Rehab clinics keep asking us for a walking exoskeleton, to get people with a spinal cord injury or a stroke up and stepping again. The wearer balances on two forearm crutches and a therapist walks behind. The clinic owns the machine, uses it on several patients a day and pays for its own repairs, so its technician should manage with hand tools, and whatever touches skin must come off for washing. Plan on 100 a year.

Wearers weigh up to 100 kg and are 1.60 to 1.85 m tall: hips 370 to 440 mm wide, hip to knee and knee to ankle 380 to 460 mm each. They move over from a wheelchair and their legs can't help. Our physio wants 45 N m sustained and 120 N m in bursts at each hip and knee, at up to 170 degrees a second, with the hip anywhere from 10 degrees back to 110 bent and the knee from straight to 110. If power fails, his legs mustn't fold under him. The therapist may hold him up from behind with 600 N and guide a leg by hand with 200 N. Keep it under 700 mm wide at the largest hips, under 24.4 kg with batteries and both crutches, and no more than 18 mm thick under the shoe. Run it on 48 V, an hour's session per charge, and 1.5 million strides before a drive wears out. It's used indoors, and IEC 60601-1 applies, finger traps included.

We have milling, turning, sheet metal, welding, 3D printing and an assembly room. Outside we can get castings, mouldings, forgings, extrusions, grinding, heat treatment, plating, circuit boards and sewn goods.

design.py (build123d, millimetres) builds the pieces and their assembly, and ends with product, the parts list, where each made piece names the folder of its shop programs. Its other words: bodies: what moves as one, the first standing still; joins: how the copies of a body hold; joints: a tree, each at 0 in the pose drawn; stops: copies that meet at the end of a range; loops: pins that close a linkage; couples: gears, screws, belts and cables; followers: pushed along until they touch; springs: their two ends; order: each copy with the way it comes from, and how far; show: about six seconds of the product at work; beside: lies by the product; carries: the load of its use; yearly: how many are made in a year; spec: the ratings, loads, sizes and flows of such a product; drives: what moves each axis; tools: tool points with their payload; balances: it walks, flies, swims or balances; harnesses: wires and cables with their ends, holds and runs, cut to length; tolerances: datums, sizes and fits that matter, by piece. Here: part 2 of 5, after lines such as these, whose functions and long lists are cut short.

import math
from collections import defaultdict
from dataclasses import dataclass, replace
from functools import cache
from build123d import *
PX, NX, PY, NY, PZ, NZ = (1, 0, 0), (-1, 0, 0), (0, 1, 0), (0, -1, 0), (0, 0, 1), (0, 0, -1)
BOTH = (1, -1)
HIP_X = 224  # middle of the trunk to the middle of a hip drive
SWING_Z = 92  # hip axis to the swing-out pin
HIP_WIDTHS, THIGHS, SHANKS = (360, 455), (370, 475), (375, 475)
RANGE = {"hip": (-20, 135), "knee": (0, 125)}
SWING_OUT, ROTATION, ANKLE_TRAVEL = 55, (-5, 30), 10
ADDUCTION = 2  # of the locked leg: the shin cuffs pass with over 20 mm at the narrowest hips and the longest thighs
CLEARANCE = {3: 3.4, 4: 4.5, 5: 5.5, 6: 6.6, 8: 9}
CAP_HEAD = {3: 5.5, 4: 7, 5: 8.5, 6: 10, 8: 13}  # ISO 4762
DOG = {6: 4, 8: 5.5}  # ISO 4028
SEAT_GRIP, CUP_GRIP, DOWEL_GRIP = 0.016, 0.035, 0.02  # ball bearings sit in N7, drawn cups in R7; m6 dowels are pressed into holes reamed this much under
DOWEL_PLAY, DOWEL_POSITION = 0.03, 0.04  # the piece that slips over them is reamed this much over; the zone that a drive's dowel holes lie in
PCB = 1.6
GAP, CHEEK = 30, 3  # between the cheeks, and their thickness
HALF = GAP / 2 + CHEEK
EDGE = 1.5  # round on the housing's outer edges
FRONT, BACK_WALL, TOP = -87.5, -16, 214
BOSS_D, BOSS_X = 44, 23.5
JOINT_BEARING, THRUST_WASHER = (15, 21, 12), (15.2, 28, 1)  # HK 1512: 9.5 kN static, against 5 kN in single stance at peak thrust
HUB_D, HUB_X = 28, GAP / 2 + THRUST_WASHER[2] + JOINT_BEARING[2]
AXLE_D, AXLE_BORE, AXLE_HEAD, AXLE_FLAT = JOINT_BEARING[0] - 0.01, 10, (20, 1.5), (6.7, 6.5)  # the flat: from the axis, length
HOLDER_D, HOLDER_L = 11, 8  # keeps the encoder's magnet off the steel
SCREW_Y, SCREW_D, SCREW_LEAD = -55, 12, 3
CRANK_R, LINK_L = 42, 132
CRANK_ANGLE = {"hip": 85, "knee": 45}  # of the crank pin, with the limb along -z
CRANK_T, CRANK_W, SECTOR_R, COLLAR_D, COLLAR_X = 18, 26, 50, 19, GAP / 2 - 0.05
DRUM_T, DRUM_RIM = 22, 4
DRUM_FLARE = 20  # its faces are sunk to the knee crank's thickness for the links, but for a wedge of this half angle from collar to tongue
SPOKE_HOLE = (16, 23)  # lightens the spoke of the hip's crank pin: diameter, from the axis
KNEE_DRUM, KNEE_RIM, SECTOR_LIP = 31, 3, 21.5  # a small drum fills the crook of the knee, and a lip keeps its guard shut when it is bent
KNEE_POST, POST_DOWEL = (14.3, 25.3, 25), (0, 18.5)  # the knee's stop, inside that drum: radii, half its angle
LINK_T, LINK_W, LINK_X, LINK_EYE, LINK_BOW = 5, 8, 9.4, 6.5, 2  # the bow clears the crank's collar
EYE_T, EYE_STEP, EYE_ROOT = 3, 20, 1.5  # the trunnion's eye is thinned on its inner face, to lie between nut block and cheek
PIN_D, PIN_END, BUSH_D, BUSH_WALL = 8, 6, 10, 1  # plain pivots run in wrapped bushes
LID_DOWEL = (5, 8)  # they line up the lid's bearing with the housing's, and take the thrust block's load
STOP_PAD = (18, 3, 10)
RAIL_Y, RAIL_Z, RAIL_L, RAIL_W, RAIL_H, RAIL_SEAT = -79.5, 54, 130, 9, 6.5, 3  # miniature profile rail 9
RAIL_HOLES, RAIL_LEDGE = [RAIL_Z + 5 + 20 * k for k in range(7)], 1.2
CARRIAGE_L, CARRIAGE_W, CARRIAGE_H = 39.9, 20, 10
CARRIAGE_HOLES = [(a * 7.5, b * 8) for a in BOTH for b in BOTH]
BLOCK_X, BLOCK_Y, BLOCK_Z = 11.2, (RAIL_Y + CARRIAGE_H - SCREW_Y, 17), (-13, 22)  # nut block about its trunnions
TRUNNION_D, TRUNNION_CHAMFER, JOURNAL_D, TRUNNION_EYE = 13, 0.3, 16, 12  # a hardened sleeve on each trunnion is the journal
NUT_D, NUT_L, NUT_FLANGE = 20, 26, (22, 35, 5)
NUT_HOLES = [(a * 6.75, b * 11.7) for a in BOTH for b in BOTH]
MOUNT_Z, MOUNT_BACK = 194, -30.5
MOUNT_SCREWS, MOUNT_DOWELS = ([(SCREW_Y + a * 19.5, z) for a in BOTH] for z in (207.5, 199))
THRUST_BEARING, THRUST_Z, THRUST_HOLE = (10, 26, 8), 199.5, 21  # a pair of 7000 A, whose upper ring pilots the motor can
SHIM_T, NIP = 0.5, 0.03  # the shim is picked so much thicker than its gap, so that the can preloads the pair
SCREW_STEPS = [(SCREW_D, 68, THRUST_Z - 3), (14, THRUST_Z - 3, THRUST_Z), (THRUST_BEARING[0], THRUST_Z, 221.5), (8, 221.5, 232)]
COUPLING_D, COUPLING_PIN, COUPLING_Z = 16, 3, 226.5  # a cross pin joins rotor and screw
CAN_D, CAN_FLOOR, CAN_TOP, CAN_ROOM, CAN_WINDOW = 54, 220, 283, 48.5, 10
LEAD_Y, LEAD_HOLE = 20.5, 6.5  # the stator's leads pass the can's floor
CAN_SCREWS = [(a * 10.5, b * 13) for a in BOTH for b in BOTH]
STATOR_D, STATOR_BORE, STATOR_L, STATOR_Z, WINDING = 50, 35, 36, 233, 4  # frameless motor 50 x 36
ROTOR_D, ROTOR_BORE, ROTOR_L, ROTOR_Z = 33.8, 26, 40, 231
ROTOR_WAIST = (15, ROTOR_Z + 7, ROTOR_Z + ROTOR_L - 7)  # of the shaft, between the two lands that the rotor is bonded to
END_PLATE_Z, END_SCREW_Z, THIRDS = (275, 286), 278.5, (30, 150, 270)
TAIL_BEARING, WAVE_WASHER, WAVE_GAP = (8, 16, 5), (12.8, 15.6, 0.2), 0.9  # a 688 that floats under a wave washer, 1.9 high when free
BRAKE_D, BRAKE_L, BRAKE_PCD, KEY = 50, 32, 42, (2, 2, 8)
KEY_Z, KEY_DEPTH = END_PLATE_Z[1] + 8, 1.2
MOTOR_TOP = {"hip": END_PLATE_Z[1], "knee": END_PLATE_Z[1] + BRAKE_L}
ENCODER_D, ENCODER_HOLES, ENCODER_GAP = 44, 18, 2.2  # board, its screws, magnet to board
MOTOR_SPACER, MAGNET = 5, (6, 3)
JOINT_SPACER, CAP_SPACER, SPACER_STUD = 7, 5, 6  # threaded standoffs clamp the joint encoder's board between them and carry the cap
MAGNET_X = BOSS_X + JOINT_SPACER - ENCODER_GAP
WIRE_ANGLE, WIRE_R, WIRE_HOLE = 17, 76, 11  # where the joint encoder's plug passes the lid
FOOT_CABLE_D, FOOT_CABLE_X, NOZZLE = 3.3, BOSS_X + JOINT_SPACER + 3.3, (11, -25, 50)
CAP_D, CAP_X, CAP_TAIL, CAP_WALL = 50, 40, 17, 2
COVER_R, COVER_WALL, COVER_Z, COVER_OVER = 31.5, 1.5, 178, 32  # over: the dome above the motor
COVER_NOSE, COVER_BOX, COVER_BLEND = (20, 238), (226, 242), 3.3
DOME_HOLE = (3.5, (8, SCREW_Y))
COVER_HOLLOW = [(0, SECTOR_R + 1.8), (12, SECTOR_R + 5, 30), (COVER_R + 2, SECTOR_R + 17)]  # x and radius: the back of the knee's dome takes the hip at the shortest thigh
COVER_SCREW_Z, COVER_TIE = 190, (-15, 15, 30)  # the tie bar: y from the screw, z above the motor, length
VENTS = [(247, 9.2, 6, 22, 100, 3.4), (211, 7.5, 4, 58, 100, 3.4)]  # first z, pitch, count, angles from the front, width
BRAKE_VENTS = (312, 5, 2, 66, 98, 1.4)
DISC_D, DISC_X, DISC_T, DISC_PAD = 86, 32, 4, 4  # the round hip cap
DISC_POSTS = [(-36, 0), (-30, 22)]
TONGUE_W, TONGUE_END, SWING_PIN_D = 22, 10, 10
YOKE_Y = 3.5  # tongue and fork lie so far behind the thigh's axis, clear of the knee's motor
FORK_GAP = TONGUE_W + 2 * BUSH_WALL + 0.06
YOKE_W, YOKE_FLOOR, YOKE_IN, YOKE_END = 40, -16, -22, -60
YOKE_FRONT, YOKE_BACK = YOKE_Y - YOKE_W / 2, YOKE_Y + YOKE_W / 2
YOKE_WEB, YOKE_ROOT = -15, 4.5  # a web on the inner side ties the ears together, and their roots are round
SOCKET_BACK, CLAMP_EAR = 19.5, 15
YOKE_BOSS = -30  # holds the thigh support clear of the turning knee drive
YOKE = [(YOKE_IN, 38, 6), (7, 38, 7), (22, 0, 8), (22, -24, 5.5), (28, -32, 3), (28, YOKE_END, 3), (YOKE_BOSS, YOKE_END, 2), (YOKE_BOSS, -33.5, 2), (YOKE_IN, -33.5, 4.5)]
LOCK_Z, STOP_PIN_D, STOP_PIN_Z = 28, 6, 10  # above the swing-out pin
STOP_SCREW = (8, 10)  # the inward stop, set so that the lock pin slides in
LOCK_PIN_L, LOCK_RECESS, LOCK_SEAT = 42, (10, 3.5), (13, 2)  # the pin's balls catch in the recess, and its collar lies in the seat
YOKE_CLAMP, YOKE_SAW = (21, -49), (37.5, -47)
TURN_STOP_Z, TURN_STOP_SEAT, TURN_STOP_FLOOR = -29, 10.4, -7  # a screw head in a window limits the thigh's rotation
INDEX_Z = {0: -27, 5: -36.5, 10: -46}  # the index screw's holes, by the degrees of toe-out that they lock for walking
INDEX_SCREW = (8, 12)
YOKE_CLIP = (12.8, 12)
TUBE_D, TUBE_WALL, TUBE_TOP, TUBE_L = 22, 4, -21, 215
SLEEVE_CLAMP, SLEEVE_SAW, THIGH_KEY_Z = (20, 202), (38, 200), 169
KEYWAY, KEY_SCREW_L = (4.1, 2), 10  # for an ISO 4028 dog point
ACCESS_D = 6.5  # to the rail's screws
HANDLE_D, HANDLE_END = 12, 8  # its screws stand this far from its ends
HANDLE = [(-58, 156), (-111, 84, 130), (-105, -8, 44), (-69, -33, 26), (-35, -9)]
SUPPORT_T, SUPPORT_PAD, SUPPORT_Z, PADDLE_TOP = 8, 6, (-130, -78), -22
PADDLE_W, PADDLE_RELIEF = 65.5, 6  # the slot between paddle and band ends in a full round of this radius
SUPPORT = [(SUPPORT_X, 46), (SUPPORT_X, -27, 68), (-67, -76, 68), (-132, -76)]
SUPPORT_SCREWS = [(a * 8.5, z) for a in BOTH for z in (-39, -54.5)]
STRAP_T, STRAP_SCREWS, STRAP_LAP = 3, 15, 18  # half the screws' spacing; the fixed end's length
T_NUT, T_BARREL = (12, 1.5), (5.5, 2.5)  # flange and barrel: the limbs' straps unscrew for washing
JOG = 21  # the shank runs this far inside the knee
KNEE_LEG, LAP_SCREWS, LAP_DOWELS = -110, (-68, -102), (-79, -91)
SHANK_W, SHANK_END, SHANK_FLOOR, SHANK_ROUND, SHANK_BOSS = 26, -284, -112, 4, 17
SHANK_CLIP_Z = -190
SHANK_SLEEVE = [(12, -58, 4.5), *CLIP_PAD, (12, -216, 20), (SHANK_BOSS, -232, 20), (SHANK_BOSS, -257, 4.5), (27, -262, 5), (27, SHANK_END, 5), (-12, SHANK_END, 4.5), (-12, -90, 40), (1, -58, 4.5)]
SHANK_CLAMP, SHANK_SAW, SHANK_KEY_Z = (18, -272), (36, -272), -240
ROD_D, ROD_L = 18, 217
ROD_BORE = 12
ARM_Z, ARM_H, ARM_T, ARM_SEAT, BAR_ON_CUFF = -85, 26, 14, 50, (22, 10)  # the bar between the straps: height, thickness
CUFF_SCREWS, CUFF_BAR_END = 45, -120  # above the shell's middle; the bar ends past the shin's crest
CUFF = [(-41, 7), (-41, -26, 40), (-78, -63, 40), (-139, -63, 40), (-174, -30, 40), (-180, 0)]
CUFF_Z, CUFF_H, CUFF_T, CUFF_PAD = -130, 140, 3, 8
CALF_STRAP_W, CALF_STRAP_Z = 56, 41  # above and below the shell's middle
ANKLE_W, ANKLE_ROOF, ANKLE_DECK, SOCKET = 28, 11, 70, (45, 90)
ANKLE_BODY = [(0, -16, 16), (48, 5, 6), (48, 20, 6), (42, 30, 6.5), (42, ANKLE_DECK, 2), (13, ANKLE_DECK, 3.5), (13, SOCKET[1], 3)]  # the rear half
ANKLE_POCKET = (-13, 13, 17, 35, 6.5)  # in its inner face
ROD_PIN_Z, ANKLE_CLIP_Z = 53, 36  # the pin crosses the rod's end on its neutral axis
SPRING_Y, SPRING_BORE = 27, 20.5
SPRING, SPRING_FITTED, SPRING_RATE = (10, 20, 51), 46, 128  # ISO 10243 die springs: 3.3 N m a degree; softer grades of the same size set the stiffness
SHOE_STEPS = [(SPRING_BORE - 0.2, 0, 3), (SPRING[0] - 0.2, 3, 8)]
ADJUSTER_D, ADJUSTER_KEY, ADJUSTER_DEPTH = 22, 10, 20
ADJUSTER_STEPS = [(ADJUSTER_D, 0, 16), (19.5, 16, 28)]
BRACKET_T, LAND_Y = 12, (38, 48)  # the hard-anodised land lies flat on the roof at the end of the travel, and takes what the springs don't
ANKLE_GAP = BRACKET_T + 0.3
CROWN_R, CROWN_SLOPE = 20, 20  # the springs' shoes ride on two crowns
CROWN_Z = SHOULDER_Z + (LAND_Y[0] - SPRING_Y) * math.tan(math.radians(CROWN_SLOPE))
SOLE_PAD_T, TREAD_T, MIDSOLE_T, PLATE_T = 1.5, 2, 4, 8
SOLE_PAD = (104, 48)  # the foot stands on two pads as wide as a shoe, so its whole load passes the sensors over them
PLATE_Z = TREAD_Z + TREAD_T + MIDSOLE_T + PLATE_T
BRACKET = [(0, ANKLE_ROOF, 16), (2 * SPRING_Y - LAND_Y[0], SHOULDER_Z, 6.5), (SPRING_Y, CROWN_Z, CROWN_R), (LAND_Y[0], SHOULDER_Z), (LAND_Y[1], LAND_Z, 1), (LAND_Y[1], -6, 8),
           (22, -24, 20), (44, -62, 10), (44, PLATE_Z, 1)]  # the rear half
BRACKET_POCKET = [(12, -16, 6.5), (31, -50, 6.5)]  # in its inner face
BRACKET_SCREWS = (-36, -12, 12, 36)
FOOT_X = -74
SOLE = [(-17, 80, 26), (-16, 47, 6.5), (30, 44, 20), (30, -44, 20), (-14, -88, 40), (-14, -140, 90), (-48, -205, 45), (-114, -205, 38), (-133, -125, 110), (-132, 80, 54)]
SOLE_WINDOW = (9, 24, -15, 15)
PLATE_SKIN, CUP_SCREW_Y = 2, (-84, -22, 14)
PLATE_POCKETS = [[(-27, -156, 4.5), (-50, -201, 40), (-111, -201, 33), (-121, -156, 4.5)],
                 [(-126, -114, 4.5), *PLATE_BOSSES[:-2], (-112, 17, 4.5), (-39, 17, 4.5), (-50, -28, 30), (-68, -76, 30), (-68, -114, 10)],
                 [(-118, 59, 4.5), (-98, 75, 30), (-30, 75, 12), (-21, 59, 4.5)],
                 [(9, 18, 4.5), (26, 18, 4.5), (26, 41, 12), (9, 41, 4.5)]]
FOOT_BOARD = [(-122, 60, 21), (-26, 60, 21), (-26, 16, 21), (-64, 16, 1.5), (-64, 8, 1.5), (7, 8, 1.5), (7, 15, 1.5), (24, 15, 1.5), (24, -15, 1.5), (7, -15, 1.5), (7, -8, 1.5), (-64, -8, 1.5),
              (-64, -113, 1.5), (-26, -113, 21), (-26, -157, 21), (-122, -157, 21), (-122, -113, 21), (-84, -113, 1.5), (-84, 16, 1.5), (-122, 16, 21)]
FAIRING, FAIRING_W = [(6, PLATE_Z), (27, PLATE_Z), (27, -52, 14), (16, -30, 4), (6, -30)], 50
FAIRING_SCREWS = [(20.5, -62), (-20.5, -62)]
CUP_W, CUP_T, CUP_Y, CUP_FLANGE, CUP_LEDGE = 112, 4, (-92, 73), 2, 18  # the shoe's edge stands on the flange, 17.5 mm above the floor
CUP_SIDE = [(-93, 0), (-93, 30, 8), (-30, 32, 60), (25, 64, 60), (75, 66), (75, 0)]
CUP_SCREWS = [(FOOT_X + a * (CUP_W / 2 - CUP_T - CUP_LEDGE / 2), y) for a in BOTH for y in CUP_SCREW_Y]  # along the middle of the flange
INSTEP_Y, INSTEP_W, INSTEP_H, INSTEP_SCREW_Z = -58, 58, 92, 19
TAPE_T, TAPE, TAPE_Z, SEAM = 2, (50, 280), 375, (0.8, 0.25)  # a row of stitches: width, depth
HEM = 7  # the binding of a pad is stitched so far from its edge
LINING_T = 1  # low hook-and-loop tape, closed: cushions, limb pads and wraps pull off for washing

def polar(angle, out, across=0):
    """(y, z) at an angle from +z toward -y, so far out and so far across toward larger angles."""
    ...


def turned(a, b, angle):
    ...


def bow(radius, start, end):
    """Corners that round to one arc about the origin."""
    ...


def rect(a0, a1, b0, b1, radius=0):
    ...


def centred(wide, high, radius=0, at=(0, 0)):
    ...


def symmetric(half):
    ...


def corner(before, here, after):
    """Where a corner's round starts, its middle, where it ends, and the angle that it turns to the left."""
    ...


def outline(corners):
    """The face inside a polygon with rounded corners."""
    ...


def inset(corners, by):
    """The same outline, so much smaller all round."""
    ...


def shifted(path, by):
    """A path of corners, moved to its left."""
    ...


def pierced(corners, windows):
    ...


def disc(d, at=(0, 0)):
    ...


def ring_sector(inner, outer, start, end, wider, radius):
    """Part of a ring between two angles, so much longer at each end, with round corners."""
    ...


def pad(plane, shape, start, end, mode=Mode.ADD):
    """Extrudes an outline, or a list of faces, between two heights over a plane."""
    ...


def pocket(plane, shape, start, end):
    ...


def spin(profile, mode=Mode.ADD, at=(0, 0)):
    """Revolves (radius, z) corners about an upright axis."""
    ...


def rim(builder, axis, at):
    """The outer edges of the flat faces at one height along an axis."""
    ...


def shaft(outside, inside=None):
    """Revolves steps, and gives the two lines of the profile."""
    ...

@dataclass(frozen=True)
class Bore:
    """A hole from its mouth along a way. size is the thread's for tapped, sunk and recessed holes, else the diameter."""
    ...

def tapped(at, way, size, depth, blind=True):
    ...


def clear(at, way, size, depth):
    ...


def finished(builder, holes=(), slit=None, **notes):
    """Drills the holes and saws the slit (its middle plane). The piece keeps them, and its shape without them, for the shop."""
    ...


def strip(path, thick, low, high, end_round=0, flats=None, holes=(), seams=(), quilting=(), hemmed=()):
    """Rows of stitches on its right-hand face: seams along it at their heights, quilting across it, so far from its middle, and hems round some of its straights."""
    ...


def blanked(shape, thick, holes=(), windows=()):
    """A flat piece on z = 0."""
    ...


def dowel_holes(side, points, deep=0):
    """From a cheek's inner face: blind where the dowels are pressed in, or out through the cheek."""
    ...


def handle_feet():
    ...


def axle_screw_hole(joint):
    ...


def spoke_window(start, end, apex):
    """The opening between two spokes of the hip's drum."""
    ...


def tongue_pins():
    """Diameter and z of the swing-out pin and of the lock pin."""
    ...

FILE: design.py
@cache
def make_crank(joint):
    """The limb lies along -z. The hip's is a drum with a tongue for the swing-out fork; the knee's is a sector that closes the guard, with a small drum behind and a lap for the shank."""
    w, t, pin, set_screw = CRANK_W / 2, CRANK_T / 2, CRANK_ANGLE[joint], axle_screw_hole(joint)
    with BuildPart() as crank:
        if joint == "hip":
            face, c = DRUM_T / 2, COLLAR_D / 2
            pad(Plane.YZ, disc(2 * SECTOR_R), -face, face)
            pad(Plane.YZ, rect(-YOKE_Y - TONGUE_W / 2, TONGUE_W / 2 - YOKE_Y, -SWING_Z - TONGUE_END, 0, 2.5), -face, face)
            fillet(crank.edges().filter_by(Axis.X).filter_by_position(Axis.Z, -SECTOR_R, 3 - SECTOR_R), 4.5)
            pocket(Plane.YZ, [outline(spoke_window(pin, 180, 4.5)), outline(spoke_window(180, 360 + pin, w))], -face, face)
            wedge = [(0, c / math.sin(math.radians(DRUM_FLARE)), c), *[polar(180 + a * DRUM_FLARE, 2 * SECTOR_R, a * c) for a in BOTH]]
            for depth in ((t, face), (-face, -t)):
                pocket(Plane.YZ, (disc(2 * SECTOR_R + 2) - outline(wedge)).face(), *depth)
            holes = [Bore("reamed", (0, TONGUE_W / 2 - YOKE_Y, z), NY, d + 2 * BUSH_WALL, TONGUE_W) for d, z in tongue_pins()]
            holes.append(Bore("plain", (t, *polar(pin, SPOKE_HOLE[1])), NX, SPOKE_HOLE[0], CRANK_T))
            holes.append(Bore("plain", tuple(Vector(set_screw.way) * -SECTOR_R), set_screw.way, ACCESS_D, DRUM_RIM + 1))
        else:
            lip = [(*polar(pin, SECTOR_R - KNEE_RIM - 1.8, -w), 3.2), (*polar(SECTOR_LIP, SECTOR_R - KNEE_RIM), 1), (*polar(SECTOR_LIP + 3, SECTOR_R, -2.6), 1)]
            pad(Plane.YZ, [*lip, *bow(SECTOR_R, SECTOR_LIP + 3, 155), (-w, -49.1, 4.5), (-w, KNEE_LEG, 8), (w, KNEE_LEG, 8), *bow(w, 270, 270 + pin)], -t, t)
            pad(Plane.YZ, disc(2 * KNEE_DRUM), -t, t)
            root = math.sqrt(KNEE_DRUM ** 2 - w ** 2)
            fillet([crank.edges().filter_by(Axis.X).sort_by_distance((0, *p))[0] for p in (polar(pin, root, -w), polar(180, root, w))], 4.5)
            pocket(Plane.YZ, ring_sector(w, KNEE_DRUM - KNEE_RIM, -KNEE_POST[2] - RANGE[joint][1], KNEE_POST[2], STOP_PAD[1], 3.2), -t, t)
            holes = [clear((t, 0, z), NX, 6, CRANK_T) for z in LAP_SCREWS] + [Bore("reamed", (t, 0, z), NX, STOP_PIN_D - DOWEL_GRIP, CRANK_T) for z in LAP_DOWELS]
            holes.append(Bore("plain", tuple(Vector(set_screw.way) * -KNEE_DRUM), set_screw.way, ACCESS_D, KNEE_RIM + 1))
        pad(Plane.YZ, disc(COLLAR_D), -COLLAR_X, COLLAR_X)  # runs between the thrust washers
        holes += [Bore("reamed", (COLLAR_X, 0, 0), NX, JOINT_BEARING[0], 2 * COLLAR_X), Bore("reamed", (t, *polar(pin, CRANK_R)), NX, BUSH_D, 2 * t), set_screw]
        return finished(crank, holes)


def make_joint_axle():
    """Hardened and ground: the needles run on it. The crank's set screw stands in its flat."""
    head, end, floor = -HUB_X - 0.2, HUB_X - 0.5, MAGNET_X - HOLDER_L
    with BuildPart() as axle:
        lines = shaft([(AXLE_HEAD[0], head - AXLE_HEAD[1], head), (AXLE_D, head, end)], [(AXLE_BORE, head - AXLE_HEAD[1], floor), (HOLDER_D, floor, end)])
        pocket(Plane.YZ, centred(AXLE_D, AXLE_FLAT[1]), AXLE_FLAT[0], AXLE_D)
        return finished(axle, lathe=lines)


def make_magnet_holder():
    floor = HOLDER_L - MAGNET[1]
    with BuildPart() as holder:
        return finished(holder, lathe=shaft([(HOLDER_D - 0.05, 0, HOLDER_L)], [(0, 0, floor), (MAGNET[0] + 0.1, floor, HOLDER_L)]))


def make_link():
    """Lies on its outer face, with the trunnion's eye at the origin and the crank pin's along -y. The link on the nut block's other side is its mirror image."""
    big, r, w, knee = TRUNNION_EYE, LINK_EYE, LINK_W / 2, 40 - LINK_L
    edge = lambda a: [(a * big, big, big), (a * big, -6, 12), (a * w, -24, 20), (LINK_BOW + a * w, knee, 60), (a * w, 10 - LINK_L, 12), (a * r, 2 - LINK_L, r), (a * r, -LINK_L - r, r - 0.2)]
    with BuildPart() as link:
        pad(Plane.XY, edge(1) + edge(-1)[::-1], 0, LINK_T)
        pocket(Plane.YZ, rect(-EYE_STEP, 2 * big, EYE_T, 2 * LINK_T, EYE_ROOT), -2 * big, 2 * big)
        return finished(link, [Bore("reamed", (0, 0, EYE_T), NZ, JOURNAL_D + 2 * BUSH_WALL, EYE_T), Bore("reamed", (0, -LINK_L, LINK_T), NZ, PIN_END, LINK_T)])


def make_trunnion_sleeve():
    r, bore = (JOURNAL_D - 0.02) / 2, TRUNNION_D / 2
    lines = [(r, 0), (r, EYE_T - 0.2), (r - 0.2, EYE_T)], [(bore, 0), (bore, EYE_T)]
    with BuildPart() as sleeve:
        spin(lines[0] + lines[1][::-1])
        return finished(sleeve, lathe=lines)


def make_crank_pin():
    end = LINK_X + LINK_T
    with BuildPart() as pin:
        return finished(pin, lathe=shaft([(PIN_END + 0.03, -end, -LINK_X), (PIN_D - 0.04, -LINK_X, LINK_X), (PIN_END + 0.03, LINK_X, end)]))


def carriage_holes():
    return [Bore("recessed", (x, BLOCK_Y[1], z), NY, 3, BLOCK_Y[1] - BLOCK_Y[0], head=BLOCK_Y[1] - BLOCK_Y[0] - 2.5, fine=True) for x, z in CARRIAGE_HOLES]


def make_nut_block():
    """Its trunnions lie on the screw's axis over the carriage's middle, so the links tip neither nut nor carriage."""
    with BuildPart() as block:
        pad(Plane.YZ, rect(*BLOCK_Y, *BLOCK_Z, 0.5), -BLOCK_X, BLOCK_X)
        pad(Plane.YZ, disc(TRUNNION_D + 0.03), -LINK_X - LINK_T, LINK_X + LINK_T)
        chamfer([e for a in BOTH for e in rim(block, Axis.X, a * (LINK_X + LINK_T))], TRUNNION_CHAMFER)
        return finished(block, [*carriage_holes(), Bore("reamed", (0, 0, BLOCK_Z[1]), NZ, NUT_D, BLOCK_Z[1] - BLOCK_Z[0]), *[tapped((x, y, BLOCK_Z[1]), NZ, 3, 8) for x, y in NUT_HOLES]])


def make_thrust_block():
    """Holds the screw's bearing pair between the cheeks, and carries the motor."""
    with BuildPart() as block:
        pad(Plane.XY, rect(-GAP / 2, GAP / 2, RAIL_Y, MOUNT_BACK, 1), MOUNT_Z, TOP)
        seat = Bore("reamed", (0, SCREW_Y, TOP), NZ, THRUST_BEARING[1] - SEAT_GRIP, TOP - THRUST_Z + SHIM_T)
        spin([(r, z + TOP) for r, z in seat.profile()], Mode.SUBTRACT, (0, SCREW_Y))
        pocket(Plane.XY, [disc(THRUST_HOLE, (0, SCREW_Y)), outline(centred(LEAD_HOLE, 14, LEAD_HOLE / 2, (0, MOUNT_BACK)))], MOUNT_Z, TOP)
        holes = [tapped((x, SCREW_Y + y, TOP), NZ, 4, 11.5) for x, y in CAN_SCREWS]
        holes += [h for a in BOTH for h in dowel_holes(a, MOUNT_DOWELS, LID_DOWEL[1] + 0.5)]  # driven right in, the dowels let the block out
        return finished(block, holes + [tapped((a * GAP / 2, y, z), (-a, 0, 0), 4, 8.2) for a in BOTH for y, z in MOUNT_SCREWS], seats=[seat])


def radial(kind, angle, d, z, size, depth, blind=False):
    x, y = turned(1, 0, angle)
    return Bore(kind, (x * d / 2, y * d / 2, z), (-x, -y, 0), size, depth, blind)


def can_holes():
    return [clear((x, y, CAN_FLOOR), NZ, 4, CAN_FLOOR - TOP) for x, y in CAN_SCREWS]


def end_screw_holes():
    return [radial("sunk", a, CAN_D, END_SCREW_Z, 3, 4) for a in THIRDS]


def make_motor_can():
    """The windows let air in, and a punch to the coupling's pin."""
    pilot = THRUST_Z + 2 * THRUST_BEARING[2]
    with BuildPart() as can:
        lines = shaft([(CAN_D, TOP, CAN_TOP)], [(THRUST_BEARING[1], TOP, pilot), (THRUST_HOLE, pilot, CAN_FLOOR), (CAN_ROOM, CAN_FLOOR, STATOR_Z), (STATOR_D + 0.05, STATOR_Z, CAN_TOP)])
        windows = [radial("plain", a, CAN_D, COUPLING_Z, CAN_WINDOW, 6) for a in (0, 180)]
        return finished(can, [*can_holes(), Bore("plain", (0, LEAD_Y, TOP), PZ, LEAD_HOLE, CAN_FLOOR - TOP), *end_screw_holes(), *windows], lathe=lines)


def make_end_plate():
    (low, high), seat = END_PLATE_Z, TAIL_BEARING[2] + WAVE_GAP
    with BuildPart() as plate:
        lines = shaft([(STATOR_D, low, CAN_TOP), (CAN_D, CAN_TOP, high)], [(TAIL_BEARING[1] + 0.01, low, low + seat), (12.5, low + seat, high)])
        holes = [radial("tapped", a, STATOR_D, END_SCREW_Z, 3, 7, True) for a in THIRDS] + [tapped((a * ENCODER_HOLES, 0, high), NZ, 3, 7) for a in BOTH]
        return finished(plate, holes + [tapped((*turned(BRAKE_PCD / 2, 0, a + 60), high), NZ, 3, 7.5) for a in THIRDS], lathe=lines)


def shaft_end(joint):
    return MOTOR_TOP[joint] + MOTOR_SPACER - ENCODER_GAP


def make_rotor_shaft(joint):
    """Its socket is pinned to the ball screw's end. The knee's runs on through the brake."""
    end, foot, socket = shaft_end(joint), SCREW_STEPS[-1][1] + 0.5, SCREW_STEPS[-1][2] + 1
    with BuildPart() as rotor:
        lines = shaft([(COUPLING_D, foot, ROTOR_Z - 1.5), (29, ROTOR_Z - 1.5, ROTOR_Z), (ROTOR_BORE - 0.03, ROTOR_Z, ROTOR_Z + ROTOR_L), (10.5, ROTOR_Z + ROTOR_L, END_PLATE_Z[0]), (TAIL_BEARING[0], END_PLATE_Z[0], end)],
                      [(SCREW_STEPS[-1][0], foot, socket), (0, socket, end - MAGNET[1]), (MAGNET[0] + 0.1, end - MAGNET[1], end)])
        spin(rect(ROTOR_WAIST[0] / 2, ROTOR_BORE, *ROTOR_WAIST[1:]), Mode.SUBTRACT)
        if joint == "knee":  # DIN 6885 keyway
            pocket(Plane.YZ, centred(KEY[0], KEY[2], KEY[0] / 2, (0, KEY_Z)), TAIL_BEARING[0] / 2 - KEY_DEPTH, TAIL_BEARING[0])
        return finished(rotor, [radial("reamed", 0, COUPLING_D, COUPLING_Z, COUPLING_PIN - DOWEL_GRIP, COUPLING_D)], lathe=lines)


def cover_body(joint, wall, mode):
    """The motor cover's outside, or with its wall the room in it: a barrel with a dome and a nose, and a box over the housing."""
    r, top, half, front = COVER_R - wall, MOTOR_TOP[joint] + COVER_OVER - wall, HALF + 0.3 + COVER_WALL - wall, FRONT - 0.3 - COVER_WALL + wall
    spin([(0, COVER_Z + 3), (COVER_NOSE[0] - wall - 1, COVER_Z + 3), (r, COVER_NOSE[1] - 24, 90), (r + 0.3, top - 44, 200), (r - 3, top, 13 - wall), (0, top)], mode, (0, SCREW_Y))
    with BuildPart(mode=Mode.PRIVATE) as box:
        pad(Plane.YZ, [(SCREW_Y + 4, COVER_Z - wall), (front, COVER_Z - wall), (front, COVER_BOX[0] - wall / 2, 6), (SCREW_Y - 22, COVER_BOX[1] + 8 - 2 * wall), (SCREW_Y + 4, COVER_BOX[1])], -half, half)
        fillet([e for a in BOTH for e in rim(box, Axis.X, a * half) if e.center().Y < SCREW_Y - 22], COVER_BLEND - wall)
    add(box.part, mode=mode)


def cover_hollow(wall, mode):
    """The room for the hip's drum, or that room with its wall. It flares to the side, where the hip's cheeks enter when the leg is toed out and swung out."""
    flank, hip = shifted(COVER_HOLLOW, wall), (0, 0, THIGHS[0])
    revolve(Pos(hip) * (Plane.XZ * outline([(0, 0), *flank, (flank[-1][0], 0)])), Axis(hip, PX), mode=mode)


def cover_holes(joint):
    y, z, length = COVER_TIE
    return [Bore("recessed", (COVER_R, *at), NX, 3, COVER_R - floor, head=COVER_R - floor - 3, printed=True) for at, floor in (((SCREW_Y, COVER_SCREW_Z), HALF), ((SCREW_Y + y, MOTOR_TOP[joint] + z), length / 2))]


@cache
def make_motor_cover(joint):
    """The half on +x."""
    low, high = cover_holes(joint)
    with BuildPart() as cover:
        cover_body(joint, 0, Mode.ADD)
        cover_body(joint, COVER_WALL, Mode.SUBTRACT)
        if joint == "knee":
            with BuildPart():
                cover_body(joint, 0, Mode.ADD)
                cover_hollow(COVER_WALL, Mode.INTERSECT)
            cover_hollow(0, Mode.SUBTRACT)
        pocket(Plane.YZ, rect(SCREW_Y, 0, COVER_Z - 1, TOP + 0.3), -HALF - 0.3, HALF + 0.3)
        split(bisect_by=Plane.YZ.offset(0.1))
        pad(Plane.YZ, disc(10, low.at[1:]), HALF, HALF + 4)
        with BuildPart():  # the post from the tie bar out to the barrel
            pad(Plane.YZ, disc(high.mouth + 2 * COVER_WALL, high.at[1:]), COVER_TIE[2] / 2, COVER_R)
            pad(Plane.XY, disc(2 * COVER_R - 4.6, (0, SCREW_Y)), TOP, 2 * TOP, Mode.INTERSECT)
        for first, pitch, count, start, end, wide in VENTS + [BRAKE_VENTS] * (joint == "knee"):
            y0, y1 = (SCREW_Y - COVER_R * math.cos(math.radians(a)) for a in (start, end))
            heights = [first + k * pitch for k in range(count) if abs(first + k * pitch - high.at[2]) > 7]
            pocket(Plane.YZ, [outline(rect(y0, y1, z - wide / 2, z + wide / 2, wide / 2)) for z in heights], 9, COVER_R + 1)
        pocket(Plane.XY, disc(*DOME_HOLE), MOTOR_TOP[joint] + COVER_OVER - 2 * COVER_WALL, MOTOR_TOP[joint] + COVER_OVER)
        return finished(cover, cover_holes(joint))


def cap_holes():
    return [Bore("sunk", (a * ENCODER_HOLES, 0, CAP_X), NZ, 3, CAP_X - BOSS_X) for a in BOTH]


def spacer_seats(up):
    return [replace(h, at=(*h.at[:2], BOSS_X + up)) for h in cap_holes()]


def nozzle(side):
    """Where the foot's cable leaves a knee's cap, halfway through the knee's range; z is its way."""
    x, y, turn = NOZZLE
    return Plane((side * x, y, FOOT_CABLE_X), NZ, turned(0, -1, side * turn))

def make_joint_cap(side=0):
    """Over the joint encoder, along z; its tail along +y covers the wires as far as the hole in the lid. side: of a knee."""
    floor, seat = HALF + 0.2, BOSS_X + JOINT_SPACER + PCB + CAP_SPACER
    with BuildPart() as cap:
        for wall, mode in ((0, Mode.ADD), (CAP_WALL, Mode.SUBTRACT)):
            spin([(0, floor), (CAP_D / 2 - wall, floor), (CAP_D / 2 - wall, CAP_X - wall, 3 - wall), (0, CAP_X - wall)], mode)
            end = WIRE_R + CAP_TAIL / 2 - wall
            pad(Plane.YZ, [(10, floor), (end, floor), (end, floor + 8 - wall, 6 - wall), (30, CAP_X - 0.6 - wall, 20), (10, CAP_X - 0.6 - wall)], wall - CAP_TAIL / 2, CAP_TAIL / 2 - wall, mode)
        pad(Plane.XY, [disc(7.6, h.at[:2]) for h in cap_holes()], seat, CAP_X - 1)
        spin(rect(11, 12, CAP_X - 0.6, CAP_X), Mode.SUBTRACT)  # ring round the pivot
        pocket(Plane.XY, disc(7), CAP_X - 0.8, CAP_X)
        if side:  # the cable snaps in through the slit
            pad(nozzle(side), disc(6.5), -3.2, 3.5)
            pocket(nozzle(side), [disc(FOOT_CABLE_D), outline(rect(0, FOOT_CABLE_X - HALF, -1.2, 1.2))], -8, 4)
        return finished(cap, cap_holes())


def make_stop_pad():
    return blanked(centred(STOP_PAD[0], STOP_PAD[2], 1), STOP_PAD[1])


def make_encoder_board():
    return blanked(disc(ENCODER_D), PCB, [Bore("plain", (a * ENCODER_HOLES, 0, PCB), NZ, 3.2, PCB) for a in BOTH])


# ---------------------------------------------------------------- bought parts of the drive
def rail_section(play=0):
    w = RAIL_W / 2 + play
    return symmetric([(w, 0), (w, 3.4 + play), (w - 0.8, 4.2), (w, 5 - play), (w, RAIL_H + play)])


def make_rail():
    with BuildPart() as rail:
        pad(Plane((0, RAIL_Y, 0)), rail_section(), RAIL_Z, RAIL_Z + RAIL_L)
        return finished(rail, rail_holes())


def rail_holes():
    return [Bore("recessed", (0, RAIL_Y + RAIL_H, z), NY, 3, RAIL_H, head=RAIL_H - RAIL_SEAT) for z in RAIL_HOLES]


def make_carriage():
    bed = Plane((0, RAIL_Y - SCREW_Y, 0))
    with BuildPart() as carriage:
        pad(bed, rect(-CARRIAGE_W / 2, CARRIAGE_W / 2, 2, CARRIAGE_H), 5 - CARRIAGE_L / 2, CARRIAGE_L / 2 - 5)
        pad(bed, rect(0.3 - CARRIAGE_W / 2, CARRIAGE_W / 2 - 0.3, 2, CARRIAGE_H - 0.4), -CARRIAGE_L / 2, CARRIAGE_L / 2)  # end caps
        pocket(bed, rail_section(0.04), -CARRIAGE_L, CARRIAGE_L)
        pocket(Plane.XZ, [disc(3, p) for p in CARRIAGE_HOLES], -BLOCK_Y[0], 3 - BLOCK_Y[0])
    return carriage.part


def make_ball_screw():
    with BuildPart() as screw:
        shaft(SCREW_STEPS)
        pocket(Plane.YZ, disc(COUPLING_PIN, (0, COUPLING_Z)), -SCREW_D, SCREW_D)
    return screw.part


def nut_holes():
    return [clear((x, y, BLOCK_Z[1] + NUT_FLANGE[2]), NZ, 3, NUT_FLANGE[2]) for x, y in NUT_HOLES]


def make_ball_nut():
    flats, d, thick = NUT_FLANGE
    low, high = BLOCK_Z[1] - NUT_L, BLOCK_Z[1] + thick
    with BuildPart() as nut:
        shaft([(NUT_D - 0.02, low, BLOCK_Z[1]), (d, BLOCK_Z[1], high)], [(SCREW_D + 0.1, low, high)])
        pad(Plane.XY, centred(flats, 2 * d), low, high, Mode.INTERSECT)
        return finished(nut, nut_holes())


def make_stator():
    with BuildPart() as stator:
        spin(rect(STATOR_BORE / 2, STATOR_D / 2, STATOR_Z, STATOR_Z + STATOR_L))
        with Locations((0, 0, STATOR_Z + STATOR_L / 2)), PolarLocations(STATOR_BORE / 2, 18):
            Box(2.4, 1.2, STATOR_L, mode=Mode.SUBTRACT)  # slot mouths
        spin(rect(STATOR_BORE / 2 + 1.3, STATOR_D / 2 - 1.6, STATOR_Z - WINDING, STATOR_Z + STATOR_L + WINDING, 1.2))
    return stator.part


def make_ring(bore, d, high):
    with BuildPart() as ring:
        spin(rect(bore / 2, d / 2, 0, high))
    return ring.part


def make_bearing_ring(size, inner):
    bore, d, wide = size
    parting, balls = bore + 0.32 * (d - bore), disc(0.3 * (d - bore), ((d + bore) / 4, wide / 2))
    with BuildPart() as ring:
        if inner:
            spin(rect(bore / 2, parting / 2, 0, wide))
            spin(balls, Mode.SUBTRACT)
        else:  # with the balls and seals, which stand back from the faces
            spin(rect(d / 2 - 0.16 * (d - bore), d / 2, 0, wide))
            spin(rect(parting / 2 + 0.03, d / 2 - 0.5, 0.3, wide - 0.3))
            spin(balls)
    return ring.part


def make_wave_washer():
    *rims, thick = WAVE_WASHER
    wave = (WAVE_GAP - thick) / 2
    edges = [Edge.make_spline([(*turned(d / 2, 0, a), wave + wave * math.cos(math.radians(3 * a))) for a in range(0, 360, 10)], periodic=True) for d in rims]
    with BuildPart() as washer:
        extrude(Face.make_surface_from_curves(*edges), thick, dir=PZ)
    return washer.part


def brake_holes():
    return [Bore("recessed", (*turned(BRAKE_PCD / 2, 0, a + 60), MOTOR_TOP["knee"]), NZ, 3, BRAKE_L, head=3.5) for a in THIRDS]


def make_brake():
    low, high = END_PLATE_Z[1], MOTOR_TOP["knee"]
    with BuildPart() as brake:
        shaft([(BRAKE_D, low, low + 3), (BRAKE_D - 2, low + 3, low + 8), (BRAKE_D, low + 8, high)], [(16, low, low + 2.9), (37, low + 2.9, low + 8.1), (16, low + 8.1, high)])
        pocket(Plane.XY, [disc(3, (a * ENCODER_HOLES, 0)) for a in BOTH], high - 7, high)
        return finished(brake, brake_holes())


def make_brake_disc():
    low = END_PLATE_Z[1] + 3
    with BuildPart() as rotor:
        shaft([(36, low, low + 5), (14, low + 5, low + 10)], [(TAIL_BEARING[0] + 0.02, low, low + 10)])
        pocket(Plane.XY, rect(0, TAIL_BEARING[0] / 2 + 1, -KEY[0] / 2, KEY[0] / 2), low, low + 10)
    return rotor.part


def make_key():
    with BuildPart() as key:
        pad(Plane.YZ, centred(KEY[0], KEY[2], KEY[0] / 2, (0, KEY_Z)), TAIL_BEARING[0] / 2 - KEY_DEPTH, TAIL_BEARING[0] / 2 - KEY_DEPTH + KEY[1])
    return key.part


# ================================================================ hip cap, swing-out fork and thigh
def disc_holes():
    return [Bore("recessed", (-DISC_X - DISC_T, y, z), PX, 3, DISC_X + DISC_T - HALF, head=5, printed=True) for y, z in DISC_POSTS]


@cache
def make_hip_cap():
    """Its hub stands on the bearing boss, and the leg's harness slides round this behind the cap."""
    with BuildPart() as cap:
        pad(Plane.YZ, disc(DISC_D), -DISC_X - DISC_T, -DISC_X)
        fillet(rim(cap, Axis.X, -DISC_X), 2)
        pad(Plane.YZ, [disc(10, p) for p in DISC_POSTS], -DISC_X - DISC_T, -HALF)
        pad(Plane.YZ, disc(HUB_D), -DISC_X, -HUB_X)
        pocket(Plane.YZ, disc(AXLE_HEAD[0] + 2), -DISC_X, -HUB_X)
        return finished(cap, disc_holes())


def make_hip_pad():
    """Its holes let the cap's screws through."""
    return blanked(disc(DISC_D - 2), DISC_PAD, windows=[disc(6, p) for p in DISC_POSTS])


def yoke_pins():
    """(x, z) of the lock pin, and of the stop pin, which the tongue's flank meets when the leg is swung out."""
    return turned(0, LOCK_Z, ADDUCTION), turned((DRUM_T + STOP_PIN_D) / 2, STOP_PIN_Z, ADDUCTION - SWING_OUT)


def stop_screw_hole(ahead=0):
    """It stands square to the tongue, and so aslant to the fork's face; it begins so far ahead of the screw."""
    (x, z), (along, up) = turned(-DRUM_T / 2 - STOP_SCREW[1] - ahead, LOCK_Z, ADDUCTION), turned(1, 0, ADDUCTION)
    return tapped((x, YOKE_Y, z), (along, 0, up), STOP_SCREW[0], YOKE_WEB - x + 0.3, False)


def index_holes():
    depth = SOCKET_BACK + 3 - TUBE_D / 2
    return [radial("tapped", 90 + angle, 2 * SOCKET_BACK + 2.2, z, INDEX_SCREW[0], depth) for angle, z in INDEX_Z.items()]


def yoke_clamp_hole():
    return Bore("recessed", (YOKE_CLAMP[0], CLAMP_EAR, YOKE_CLAMP[1]), NY, 5, CLAMP_EAR, head=5)


@cache
def make_swing_fork():
    """The left one. It holds the thigh tube in a slit socket; the index screw takes the leg's twist, and the clamp its play. Both are reached from behind."""
    half_turn, (lock, stop), step = math.radians(ROTATION[1] - ROTATION[0]) / 2, yoke_pins(), YOKE_FLOOR - 5
    window = (TURN_STOP_SEAT + 4) * math.sin(half_turn) + CAP_HEAD[4] / 2 * math.cos(half_turn)
    with BuildPart() as fork:
        pad(Plane.XZ, YOKE, -YOKE_BACK, -YOKE_FRONT)
        fillet(rim(fork, Axis.Y, YOKE_BACK) + rim(fork, Axis.Y, YOKE_FRONT), EDGE)
        pocket(Plane.YZ, rect(YOKE_Y - FORK_GAP / 2, YOKE_Y + FORK_GAP / 2, YOKE_FLOOR, 50, YOKE_ROOT), YOKE_WEB, 40)
        pocket(Plane.XZ, rect(-40, 40, YOKE_END, step), -YOKE_BACK, -SOCKET_BACK)
        for a in BOTH:  # the motor cover passes the clamp's ear
            pocket(Plane.XZ, rect(15, 40, YOKE_END - 10, step, 4.5), *sorted((a * YOKE_W, a * CLAMP_EAR)))
        pocket(Plane.XZ, disc(LOCK_RECESS[0], lock), -YOKE_FRONT - LOCK_RECESS[1], -YOKE_FRONT)
        pocket(Plane.XZ, disc(LOCK_SEAT[0], lock), -YOKE_BACK, LOCK_SEAT[1] - YOKE_BACK)
        pocket(Plane.YZ, centred(2 * window, CAP_HEAD[4] + 0.2, 3.2, (0, TURN_STOP_Z)), YOKE_BOSS, TURN_STOP_FLOOR)
        holes = [Bore("reamed", (x, YOKE_BACK, z), NY, d - DOWEL_GRIP, YOKE_W) for (x, z), d in (((0, 0), SWING_PIN_D), (stop, STOP_PIN_D))]
        holes.append(Bore("reamed", (lock[0], YOKE_BACK - LOCK_SEAT[1], lock[1]), NY, STOP_PIN_D, YOKE_W - LOCK_SEAT[1] - LOCK_RECESS[1]))
        holes += [yoke_clamp_hole(), tapped((YOKE_CLAMP[0], -CLAMP_EAR, YOKE_CLAMP[1]), PY, 5, CLAMP_EAR, False), stop_screw_hole(0.2), *index_holes()]
        holes += [tapped((YOKE_IN, *YOKE_CLIP), PX, 3, YOKE_WEB - YOKE_IN, False), *[tapped((YOKE_BOSS, y, z), PX, 6, 13.5) for y, z in SUPPORT_SCREWS]]
        holes += [Bore("reamed", (0, 0, YOKE_END), PZ, TUBE_D, TUBE_TOP - YOKE_END + 0.5, True), Bore("plain", (0, 0, YOKE_END), PZ, 13, YOKE_FLOOR - YOKE_END + 1)]
        return finished(fork, holes, Plane((YOKE_SAW[0], 0, YOKE_SAW[1]), z_dir=PY))


def keyway(plane, d, start, end):
    """The groove in which the key screw's dog runs from one end of the travel to the other."""
    pocket(plane, rect(-KEYWAY[0] / 2, KEYWAY[0] / 2, start - KEYWAY[0] / 2, end + KEYWAY[0] / 2, KEYWAY[0] / 2), d / 2 - KEYWAY[1], d)


def make_thigh_tube():
    """The stop screw goes into the hole on the inner side, the index screw's dog into one of those behind."""
    with BuildPart() as tube:
        lines = shaft([(TUBE_D - 0.06, TUBE_TOP - TUBE_L, TUBE_TOP)], [(TUBE_D - 2 * TUBE_WALL, TUBE_TOP - TUBE_L, TUBE_TOP)])
        keyway(Plane((0, 0, 0), NX, PY), TUBE_D, *[SWING_Z + THIGH_KEY_Z - length for length in THIGHS[::-1]])
        index = [radial("plain", 90, TUBE_D - 0.06, z, DOG[INDEX_SCREW[0]] + 0.1, TUBE_WALL + 1) for z in INDEX_Z.values()]
        return finished(tube, [turn_stop_hole(side) for side in BOTH] + index, lathe=lines)


def turn_stop_hole(side):
    return radial("tapped", 90 + side * (90 - sum(ROTATION) / 2), TUBE_D - 0.06, TURN_STOP_Z, 4, 5)


def make_leg_handle():
    """The bow outside the knee drive, lying in XY."""
    rounds = [corner(*HANDLE[k - 1:k + 2])[:3] for k in range(1, len(HANDLE) - 1)]
    ends = [Vector(HANDLE[0]), *[p for start, _, end in rounds for p in (start, end)], Vector(HANDLE[-1])]
    with BuildPart() as handle:
        with BuildLine() as path:
            for start, end in zip(ends[::2], ends[1::2]):
                Line(start, end)
            for points in rounds:
                ThreePointArc(*points)
        with BuildSketch(Plane(ends[0], z_dir=ends[1] - ends[0])):
            Circle(HANDLE_D / 2)
        sweep(path=path.wire())
        return finished(handle, [clear((*p, HANDLE_D / 2), NZ, 4, HANDLE_D) for p in handle_feet()])


def handed(path, side):
    return [(side * x, *rest) for x, *rest in path]


def paddle(length, margin=0):
    """The flat of the thigh support, which runs up the side of the thigh."""
    low, high = SUPPORT_Z[0] - margin, SUPPORT_Z[1] + margin
    r, front = PADDLE_RELIEF - margin, PADDLE_W + margin
    return [(-margin, low, 10), (length, low), (length, high), (length - r, high, r), (length - r, high + 2 * r, r),
            (front, high + 2 * r, 10), (front, PADDLE_TOP + margin, 14), (20 - margin, PADDLE_TOP + margin, 14), (-margin, high + 8, 30)]


def support_holes(side):
    return [Bore("sunk", (side * (YOKE_BOSS - SUPPORT_T), y, z), (side, 0, 0), 6, SUPPORT_T) for y, z in SUPPORT_SCREWS]


def strap_holes(shell, thick, heights):
    """For pairs of T-nuts in a strap, at the outer rear edge of its shell."""
    x, y = shell[0]
    return [Bore("plain", (x + thick / 2 + STRAP_T, y - STRAP_LAP / 2, z + a * STRAP_SCREWS), NX, T_BARREL[0], STRAP_T) for z in heights for a in BOTH]


def strap_screw_holes(nuts, thick):
    """In the shell, from under its pad."""
    return [Bore("sunk", tuple(Vector(h.at) + Vector(h.way) * (STRAP_T + thick)), tuple(-v for v in h.way), 4, thick) for h in nuts]


def thigh_nuts(side):
    return flipped(strap_holes(SUPPORT, SUPPORT_T, [sum(SUPPORT_Z) / 2]), side)


def calf_nuts():
    return strap_holes(CUFF, CUFF_T, [a * CALF_STRAP_Z for a in BOTH])


def part_way(start, end, share):
    return tuple(a + share * (b - a) for a, b in zip(start[:2], end[:2]))


def hooked(shell):
    """The stretch of a shell, from its middle to its tip, that is faced with hook tape."""
    middle = len(shell) // 2
    return [part_way(shell[middle - 1], shell[middle], 0.35), *shell[middle:]]


def make_hook_patch(shell, thick):
    return strip(shifted(hooked(shell), (thick + TAPE_T) / 2), TAPE_T, -TAPE[0] / 2, TAPE[0] / 2, 6)


def make_hook_lining(shell, thick):
    """Inside the shell, clear of its screws: it holds the pad."""
    return strip(shifted(hooked(shell), -(thick + LINING_T) / 2), LINING_T, -TAPE[0] / 2, TAPE[0] / 2, 6)


def make_limb_strap(shell, thick, round_limb, wide):
    """Screwed to its shell at one end; the other closes on the hook patch."""
    x, y = shell[0][0] - TAPE_T, shell[0][1]
    path = [*hooked(shell)[:-1], *round_limb, (x, y + STRAP_LAP, 24), (x, y - STRAP_LAP)]
    return strip(shifted(path, (thick + STRAP_T) / 2 + TAPE_T)[::-1], STRAP_T, -wide / 2, wide / 2, 6, holes=strap_holes(shell, thick, [0]), seams=[a * (wide / 2 - 7) for a in BOTH])


def make_thigh_support(side):
    return strip(handed(SUPPORT, side), SUPPORT_T, *SUPPORT_Z, 10, {0: paddle}, support_holes(side) + strap_screw_holes(thigh_nuts(side), SUPPORT_T))


def make_thigh_pad(side):
    """It covers the support's screws."""
    path = handed(shifted(SUPPORT, -(SUPPORT_T + SUPPORT_PAD) / 2 - LINING_T), side)
    return strip(path, SUPPORT_PAD, SUPPORT_Z[0] - 3, SUPPORT_Z[1] + 3, 12, {0: lambda length: paddle(length, 3)}, hemmed=(0, 2))


# ================================================================ shank
def shank_clamp_hole():
    return Bore("recessed", (SHANK_CLAMP[0], SHANK_W / 2, SHANK_CLAMP[1]), NY, 5, SHANK_W / 2, head=5)


def make_shank_sleeve():
    """+x is outward. Its head laps the knee crank."""
    w, lap = SHANK_W / 2, JOG - CRANK_T / 2
    with BuildPart() as sleeve:
        pad(Plane.XZ, SHANK_SLEEVE, -w, w)
        fillet(rim(sleeve, Axis.Y, w) + rim(sleeve, Axis.Y, -w), SHANK_ROUND)
        holes = [tapped((lap, 0, LAP_SCREWS[0]), NX, 6, 18, False), tapped((lap, 0, LAP_SCREWS[1]), NX, 6, 16)] + [Bore("reamed", (lap, 0, z), NX, STOP_PIN_D + DOWEL_PLAY, 9, True) for z in LAP_DOWELS]
        holes += [shank_clamp_hole(), tapped((SHANK_CLAMP[0], -w, SHANK_CLAMP[1]), PY, 5, w, False), tapped((SHANK_BOSS, 0, SHANK_KEY_Z), NX, 6, 9, False), tapped((SHANK_BOSS, 0, SHANK_CLIP_Z), NX, 3, 4.8)]
        holes.append(Bore("reamed", (0, 0, SHANK_END), PZ, ROD_D, SHANK_FLOOR - SHANK_END, True))
        return finished(sleeve, holes, Plane((SHANK_SAW[0], 0, SHANK_SAW[1]), z_dir=PY))


def make_shank_rod():
    """Stands on z = 0 in the ankle's socket; its keyway looks outward."""
    with BuildPart() as rod:
        lines = shaft([(ROD_D - 0.06, 0, ROD_L)], [(ROD_BORE, 0, ROD_L)])
        keyway(Plane.YZ, ROD_D, *[length + SHANK_KEY_Z - SOCKET[0] for length in SHANKS])
        (x, z), reach = turned(1, 0, ADDUCTION), ROD_D / 2 + 0.2
        return finished(rod, [Bore("reamed", (x * reach, 0, ROD_PIN_Z - SOCKET[0] + z * reach), (-x, 0, -z), 5, 2 * reach)], lathe=lines)


def on_cuff(flat, along, out, z=0):
    """A point so far along and outside the middle of one of the shin shell's flats, and the way out."""
    start, end = (Vector(p[:2]) for p in CUFF[flat:flat + 2])
    onward = (end - start).normalized()
    way = Vector(PZ).cross(onward)
    return tuple((start + end) / 2 + onward * along + way * out + Vector(0, 0, z)), tuple(way)


def cuff_screws(out, z, rows):
    """In the arm's post, and in its bar before the shin."""
    return [on_cuff(1, 0, out, z + row * CUFF_SCREWS) for row in (0, *rows)] + [on_cuff(2, along, out, z) for along in (-9, 5)]


def lap_holes():
    """Their screws draw cuff arm, knee crank and shank sleeve together."""
    return [Bore("recessed", (CRANK_T / 2 + ARM_T, 0, z), NX, 6, ARM_T, head=6) for z in LAP_SCREWS]


@cache
def make_cuff_arm():
    """From its seat on the knee crank to a post on the shell, and from the post's foot as a bar to the front of the shin."""
    seat, face, w, skin, (high, thick) = CRANK_T / 2, CRANK_T / 2 + ARM_T, CRANK_W / 2, CUFF_T / 2, BAR_ON_CUFF
    beside = lambda along, out: on_cuff(1, along, skin + out)[0][:2]
    post = [beside(-10, 0), (*beside(-10, ARM_T), 3), beside(10, ARM_T), beside(10, 0)]
    front = CUFF[2][1] - skin
    with BuildPart() as arm:
        pad(Plane.XY, [(seat, w, 1), (face, w, 3), (face, -w), (seat, -w)], ARM_Z - ARM_SEAT / 2, ARM_Z + ARM_SEAT / 2)
        pad(Plane.XY, [(seat, w, 1), (face, w, 3), (face, -41, 24), (-20, -68, 24), *post[2:], post[0], (-40, -48, 8.5), (-22, -52, 12), (seat, -33, 12)], ARM_Z - ARM_H / 2, ARM_Z + ARM_H / 2)
        pad(Plane.XY, post, CUFF_Z, ARM_Z)
        bar = [*post[:2], (*beside(22, ARM_T), 20), (CUFF_BAR_END, front - thick, 4), (CUFF_BAR_END, front), shifted(CUFF, skin)[2]]
        pad(Plane.XY, bar, CUFF_Z - high / 2, CUFF_Z + high / 2)
        holes = [Bore("reamed", (face, 0, z), NX, STOP_PIN_D + DOWEL_PLAY, ARM_T) for z in LAP_DOWELS]
        return finished(arm, lap_holes() + holes + [tapped(at, way, 4, 6.5) for at, way in cuff_screws(skin, CUFF_Z, [1])])


def shell_holes(rows=BOTH):
    return [Bore("sunk", at, way, 4, CUFF_T) for at, way in cuff_screws(-CUFF_T / 2, 0, rows)]


def make_shin_shell():
    """Turned over, it fits the other leg by its lower holes."""
    return strip(CUFF, CUFF_T, -CUFF_H / 2, CUFF_H / 2, 14, holes=shell_holes() + strap_screw_holes(calf_nuts(), CUFF_T))


def make_shin_pad():
    return strip(shifted(CUFF, -(CUFF_T + CUFF_PAD) / 2 - LINING_T), CUFF_PAD, -CUFF_H / 2 - 4, CUFF_H / 2 + 4, 14, seams=[a * (CUFF_H / 2 + 4 - HEM) for a in BOTH])


# ================================================================ ankle and foot
def in_socket(z):
    """(x, z) on the shank's axis in the ankle's frame: the socket leans outward, so that the sole lies level."""
    x, up = turned(0, z - SOCKET[0], -ADDUCTION)
    return x, up + SOCKET[0]


def make_ankle_body():
    """+x is outward. The roof of its slot is the ankle's stop both ways."""
    w, (x, z) = ANKLE_W / 2, in_socket(SOCKET[1] + 0.6)
    down = turned(0, -1, -ADDUCTION)
    with BuildPart() as body:
        pad(Plane.YZ, symmetric(ANKLE_BODY), -w, w)
        fillet(rim(body, Axis.X, w) + rim(body, Axis.X, -w), EDGE)
        pocket(Plane.XY, centred(ANKLE_GAP, 3 * LAND_Y[1]), -20, ANKLE_ROOF)
        pocket(Plane.YZ, rect(*ANKLE_POCKET), -w, w - 6)
        holes = [Bore("reamed", (w, 0, 0), NX, PIN_D - DOWEL_GRIP, ANKLE_W), Bore("reamed", (w, 0, in_socket(ROD_PIN_Z)[1]), NX, 5 - DOWEL_GRIP, ANKLE_W), tapped((w, 0, ANKLE_CLIP_Z), NX, 3, 6)]
        for a in BOTH:
            deck = (0, a * SPRING_Y, ANKLE_DECK)
            holes += [Bore("plain", deck, NZ, SPRING_BORE, ANKLE_DECK - 1, True), tapped(deck, NZ, ADJUSTER_D, ADJUSTER_DEPTH)]
        return finished(body, holes + [Bore("reamed", (x, 0, z), (down[0], 0, down[1]), ROD_D, SOCKET[1] + 0.6 - SOCKET[0], True)])


def shoe_height(y, tilt):
    """Of the shoe at y, with the foot turned so far."""
    return turned(y, CROWN_Z - CROWN_R / math.cos(math.radians(CROWN_SLOPE)), tilt)[1] + CROWN_R


def spring_length(y, tilt):
    return SPRING_FITTED + shoe_height(y, 0) - shoe_height(y, tilt)


def make_ankle_spring(y, tilt):
    return make_ring(SPRING[0], SPRING[1], spring_length(y, tilt))


def make_spring_shoe():
    with BuildPart() as shoe:
        return finished(shoe, lathe=shaft(SHOE_STEPS))


def make_spring_adjuster():
    """Sets the spring's preload and the foot's resting angle. The spring always presses on its fine thread, which keeps it set."""
    with BuildPart() as knob:
        lines = shaft(ADJUSTER_STEPS)
        with BuildSketch():  # for a hexagon key
            RegularPolygon((ADJUSTER_KEY + 0.1) / 2, 6, major_radius=False)
        extrude(amount=ADJUSTER_STEPS[-1][2], mode=Mode.SUBTRACT)
        return finished(knob, lathe=lines)


def make_foot_bracket():
    t = BRACKET_T / 2
    with BuildPart() as bracket:
        pad(Plane.YZ, symmetric(BRACKET), -t, t)
        pocket(Plane.YZ, symmetric(BRACKET_POCKET), -t, t - 4)
        holes = [Bore("reamed", (t, 0, 0), NX, BUSH_D, BRACKET_T), *[tapped((t, y, z), NX, 3, BRACKET_T, False) for y, z in FAIRING_SCREWS]]
        return finished(bracket, holes + [tapped((0, y, PLATE_Z), PZ, 5, 13.3) for y in BRACKET_SCREWS])


def bracket_holes():
    return [Bore("sunk", (0, y, 0), PZ, 5, PLATE_T) for y in BRACKET_SCREWS]


@cache
def make_footplate():
    """It keeps its full thickness from the bracket to the sensors, and is pocketed from below elsewhere."""
    with BuildPart() as plate:
        pad(Plane.XY, pierced(inset(SOLE, 1), [rect(*SOLE_WINDOW, 3.5)]), 0, PLATE_T)
        pocket(Plane.XY, [outline(corners) for corners in PLATE_POCKETS], 0, PLATE_T - PLATE_SKIN)
        return finished(plate, bracket_holes() + [tapped((x, y, 0), PZ, 3, PLATE_T, False) for x, y in CUP_SCREWS])


def make_midsole():
    """Turned over, it fits the other foot. The foot board lies in its window."""
    return blanked(SOLE, MIDSOLE_T, windows=[inset(FOOT_BOARD, -0.5)])


def make_tread():
    return blanked(SOLE, TREAD_T)


def make_sole_pad():
    return blanked(centred(*SOLE_PAD, 20), SOLE_PAD_T)


def make_foot_board(side):
    return blanked(handed(FOOT_BOARD, side), PCB)


def fairing_holes():
    return [Bore("recessed", (FAIRING[1][0], y, z), NX, 3, FAIRING[1][0] - BRACKET_T / 2, head=FAIRING[1][0] - BRACKET_T / 2 - 4, printed=True) for y, z in FAIRING_SCREWS]


def make_foot_fairing():
    """Guards the foot board's plug outside the bracket."""
    with BuildPart() as fairing:
        pad(Plane.XZ, FAIRING, -FAIRING_W / 2, FAIRING_W / 2)
        pad(Plane.XY, rect(-20, FAIRING[1][0], -FAIRING_W / 2, FAIRING_W / 2, 8), PLATE_Z, 0, Mode.INTERSECT)
        room = shifted(FAIRING[1:], 2)
        pocket(Plane.XZ, [FAIRING[0], *room], SOLE_WINDOW[2], SOLE_WINDOW[3])
        pocket(Plane.XY, rect(0, 13, -2.5, 2.5, 2.5), -40, 0)  # the cable's way
        return finished(fairing, fairing_holes())


def cup_holes():
    return [Bore("sunk", (x - FOOT_X, y, CUP_FLANGE), NZ, 3, CUP_FLANGE) for x, y in CUP_SCREWS]

def instep_holes(out, d=CLEARANCE[4], way=-1):
    """For the instep straps' screws, from so far outside the cup's walls."""
    return [Bore("plain", (a * (CUP_W / 2 + out), INSTEP_Y + b * STRAP_SCREWS, INSTEP_SCREW_Z), (a * way, 0, 0), d, CUP_T) for a in BOTH for b in BOTH]


def make_heel_cup():
    w, (front, back) = CUP_W / 2, CUP_Y
    plan = lambda less, ahead: [(less - w, front - ahead), (w - less, front - ahead), (w - less, back - less, w - less - 3), (less - w, back - less, w - less - 3)]
    with BuildPart() as cup:
        pad(Plane.XY, plan(0, 0), 0, 70)
        pocket(Plane.XY, plan(CUP_T, 1), CUP_FLANGE, 70)
        pocket(Plane.XY, plan(CUP_T + CUP_LEDGE, 1), 0, CUP_FLANGE)
        pad(Plane.YZ, CUP_SIDE, -w, w, Mode.INTERSECT)
        pocket(Plane.YZ, [disc(T_NUT[0] + 0.4, h.at[1:]) for h in instep_holes(0)[:2]], T_BARREL[1] - w, w - T_BARREL[1])  # the nuts' flanges lie flush
        return finished(cup, cup_holes() + instep_holes(0, T_BARREL[0]))


def instep_path():
    """Drawn with the foot's height along y."""
    w = (CUP_W + STRAP_T) / 2
    arch = symmetric([(w, 6), (w, INSTEP_H - 32, 40), (20, INSTEP_H, 32)])
    return [*arch[:4], part_way(arch[3], arch[4], 0.5)]


def make_instep_strap(over):
    """One half closes over the other."""
    path = instep_path()
    if over:
        path = [path[0], (path[0][0], INSTEP_H - 25, 40), *shifted(path, -STRAP_T - TAPE_T)[2:]]
    holes = [replace(h, at=(h.at[0], INSTEP_SCREW_Z, h.at[1] - INSTEP_Y)) for h in instep_holes(STRAP_T)[:2]]
    return strip(path, STRAP_T, -INSTEP_W / 2, INSTEP_W / 2, 6, holes=holes, seams=[a * (INSTEP_W / 2 - 3) for a in BOTH])


def make_instep_patch():
    """The closed hook and loop between the two halves."""
    _, shoulder, *top = instep_path()
    return strip(shifted([part_way(shoulder, top[0], 0.5), *top], -(STRAP_T + TAPE_T) / 2), TAPE_T, -TAPE[0] / 2, TAPE[0] / 2, 6)


# ================================================================ pelvis and backpack
def width_travel():
    """How far each hip slides in and out from where it is drawn."""
    return [width / 2 + DISC_X + DISC_T + DISC_PAD - HIP_X for width in HIP_WIDTHS]
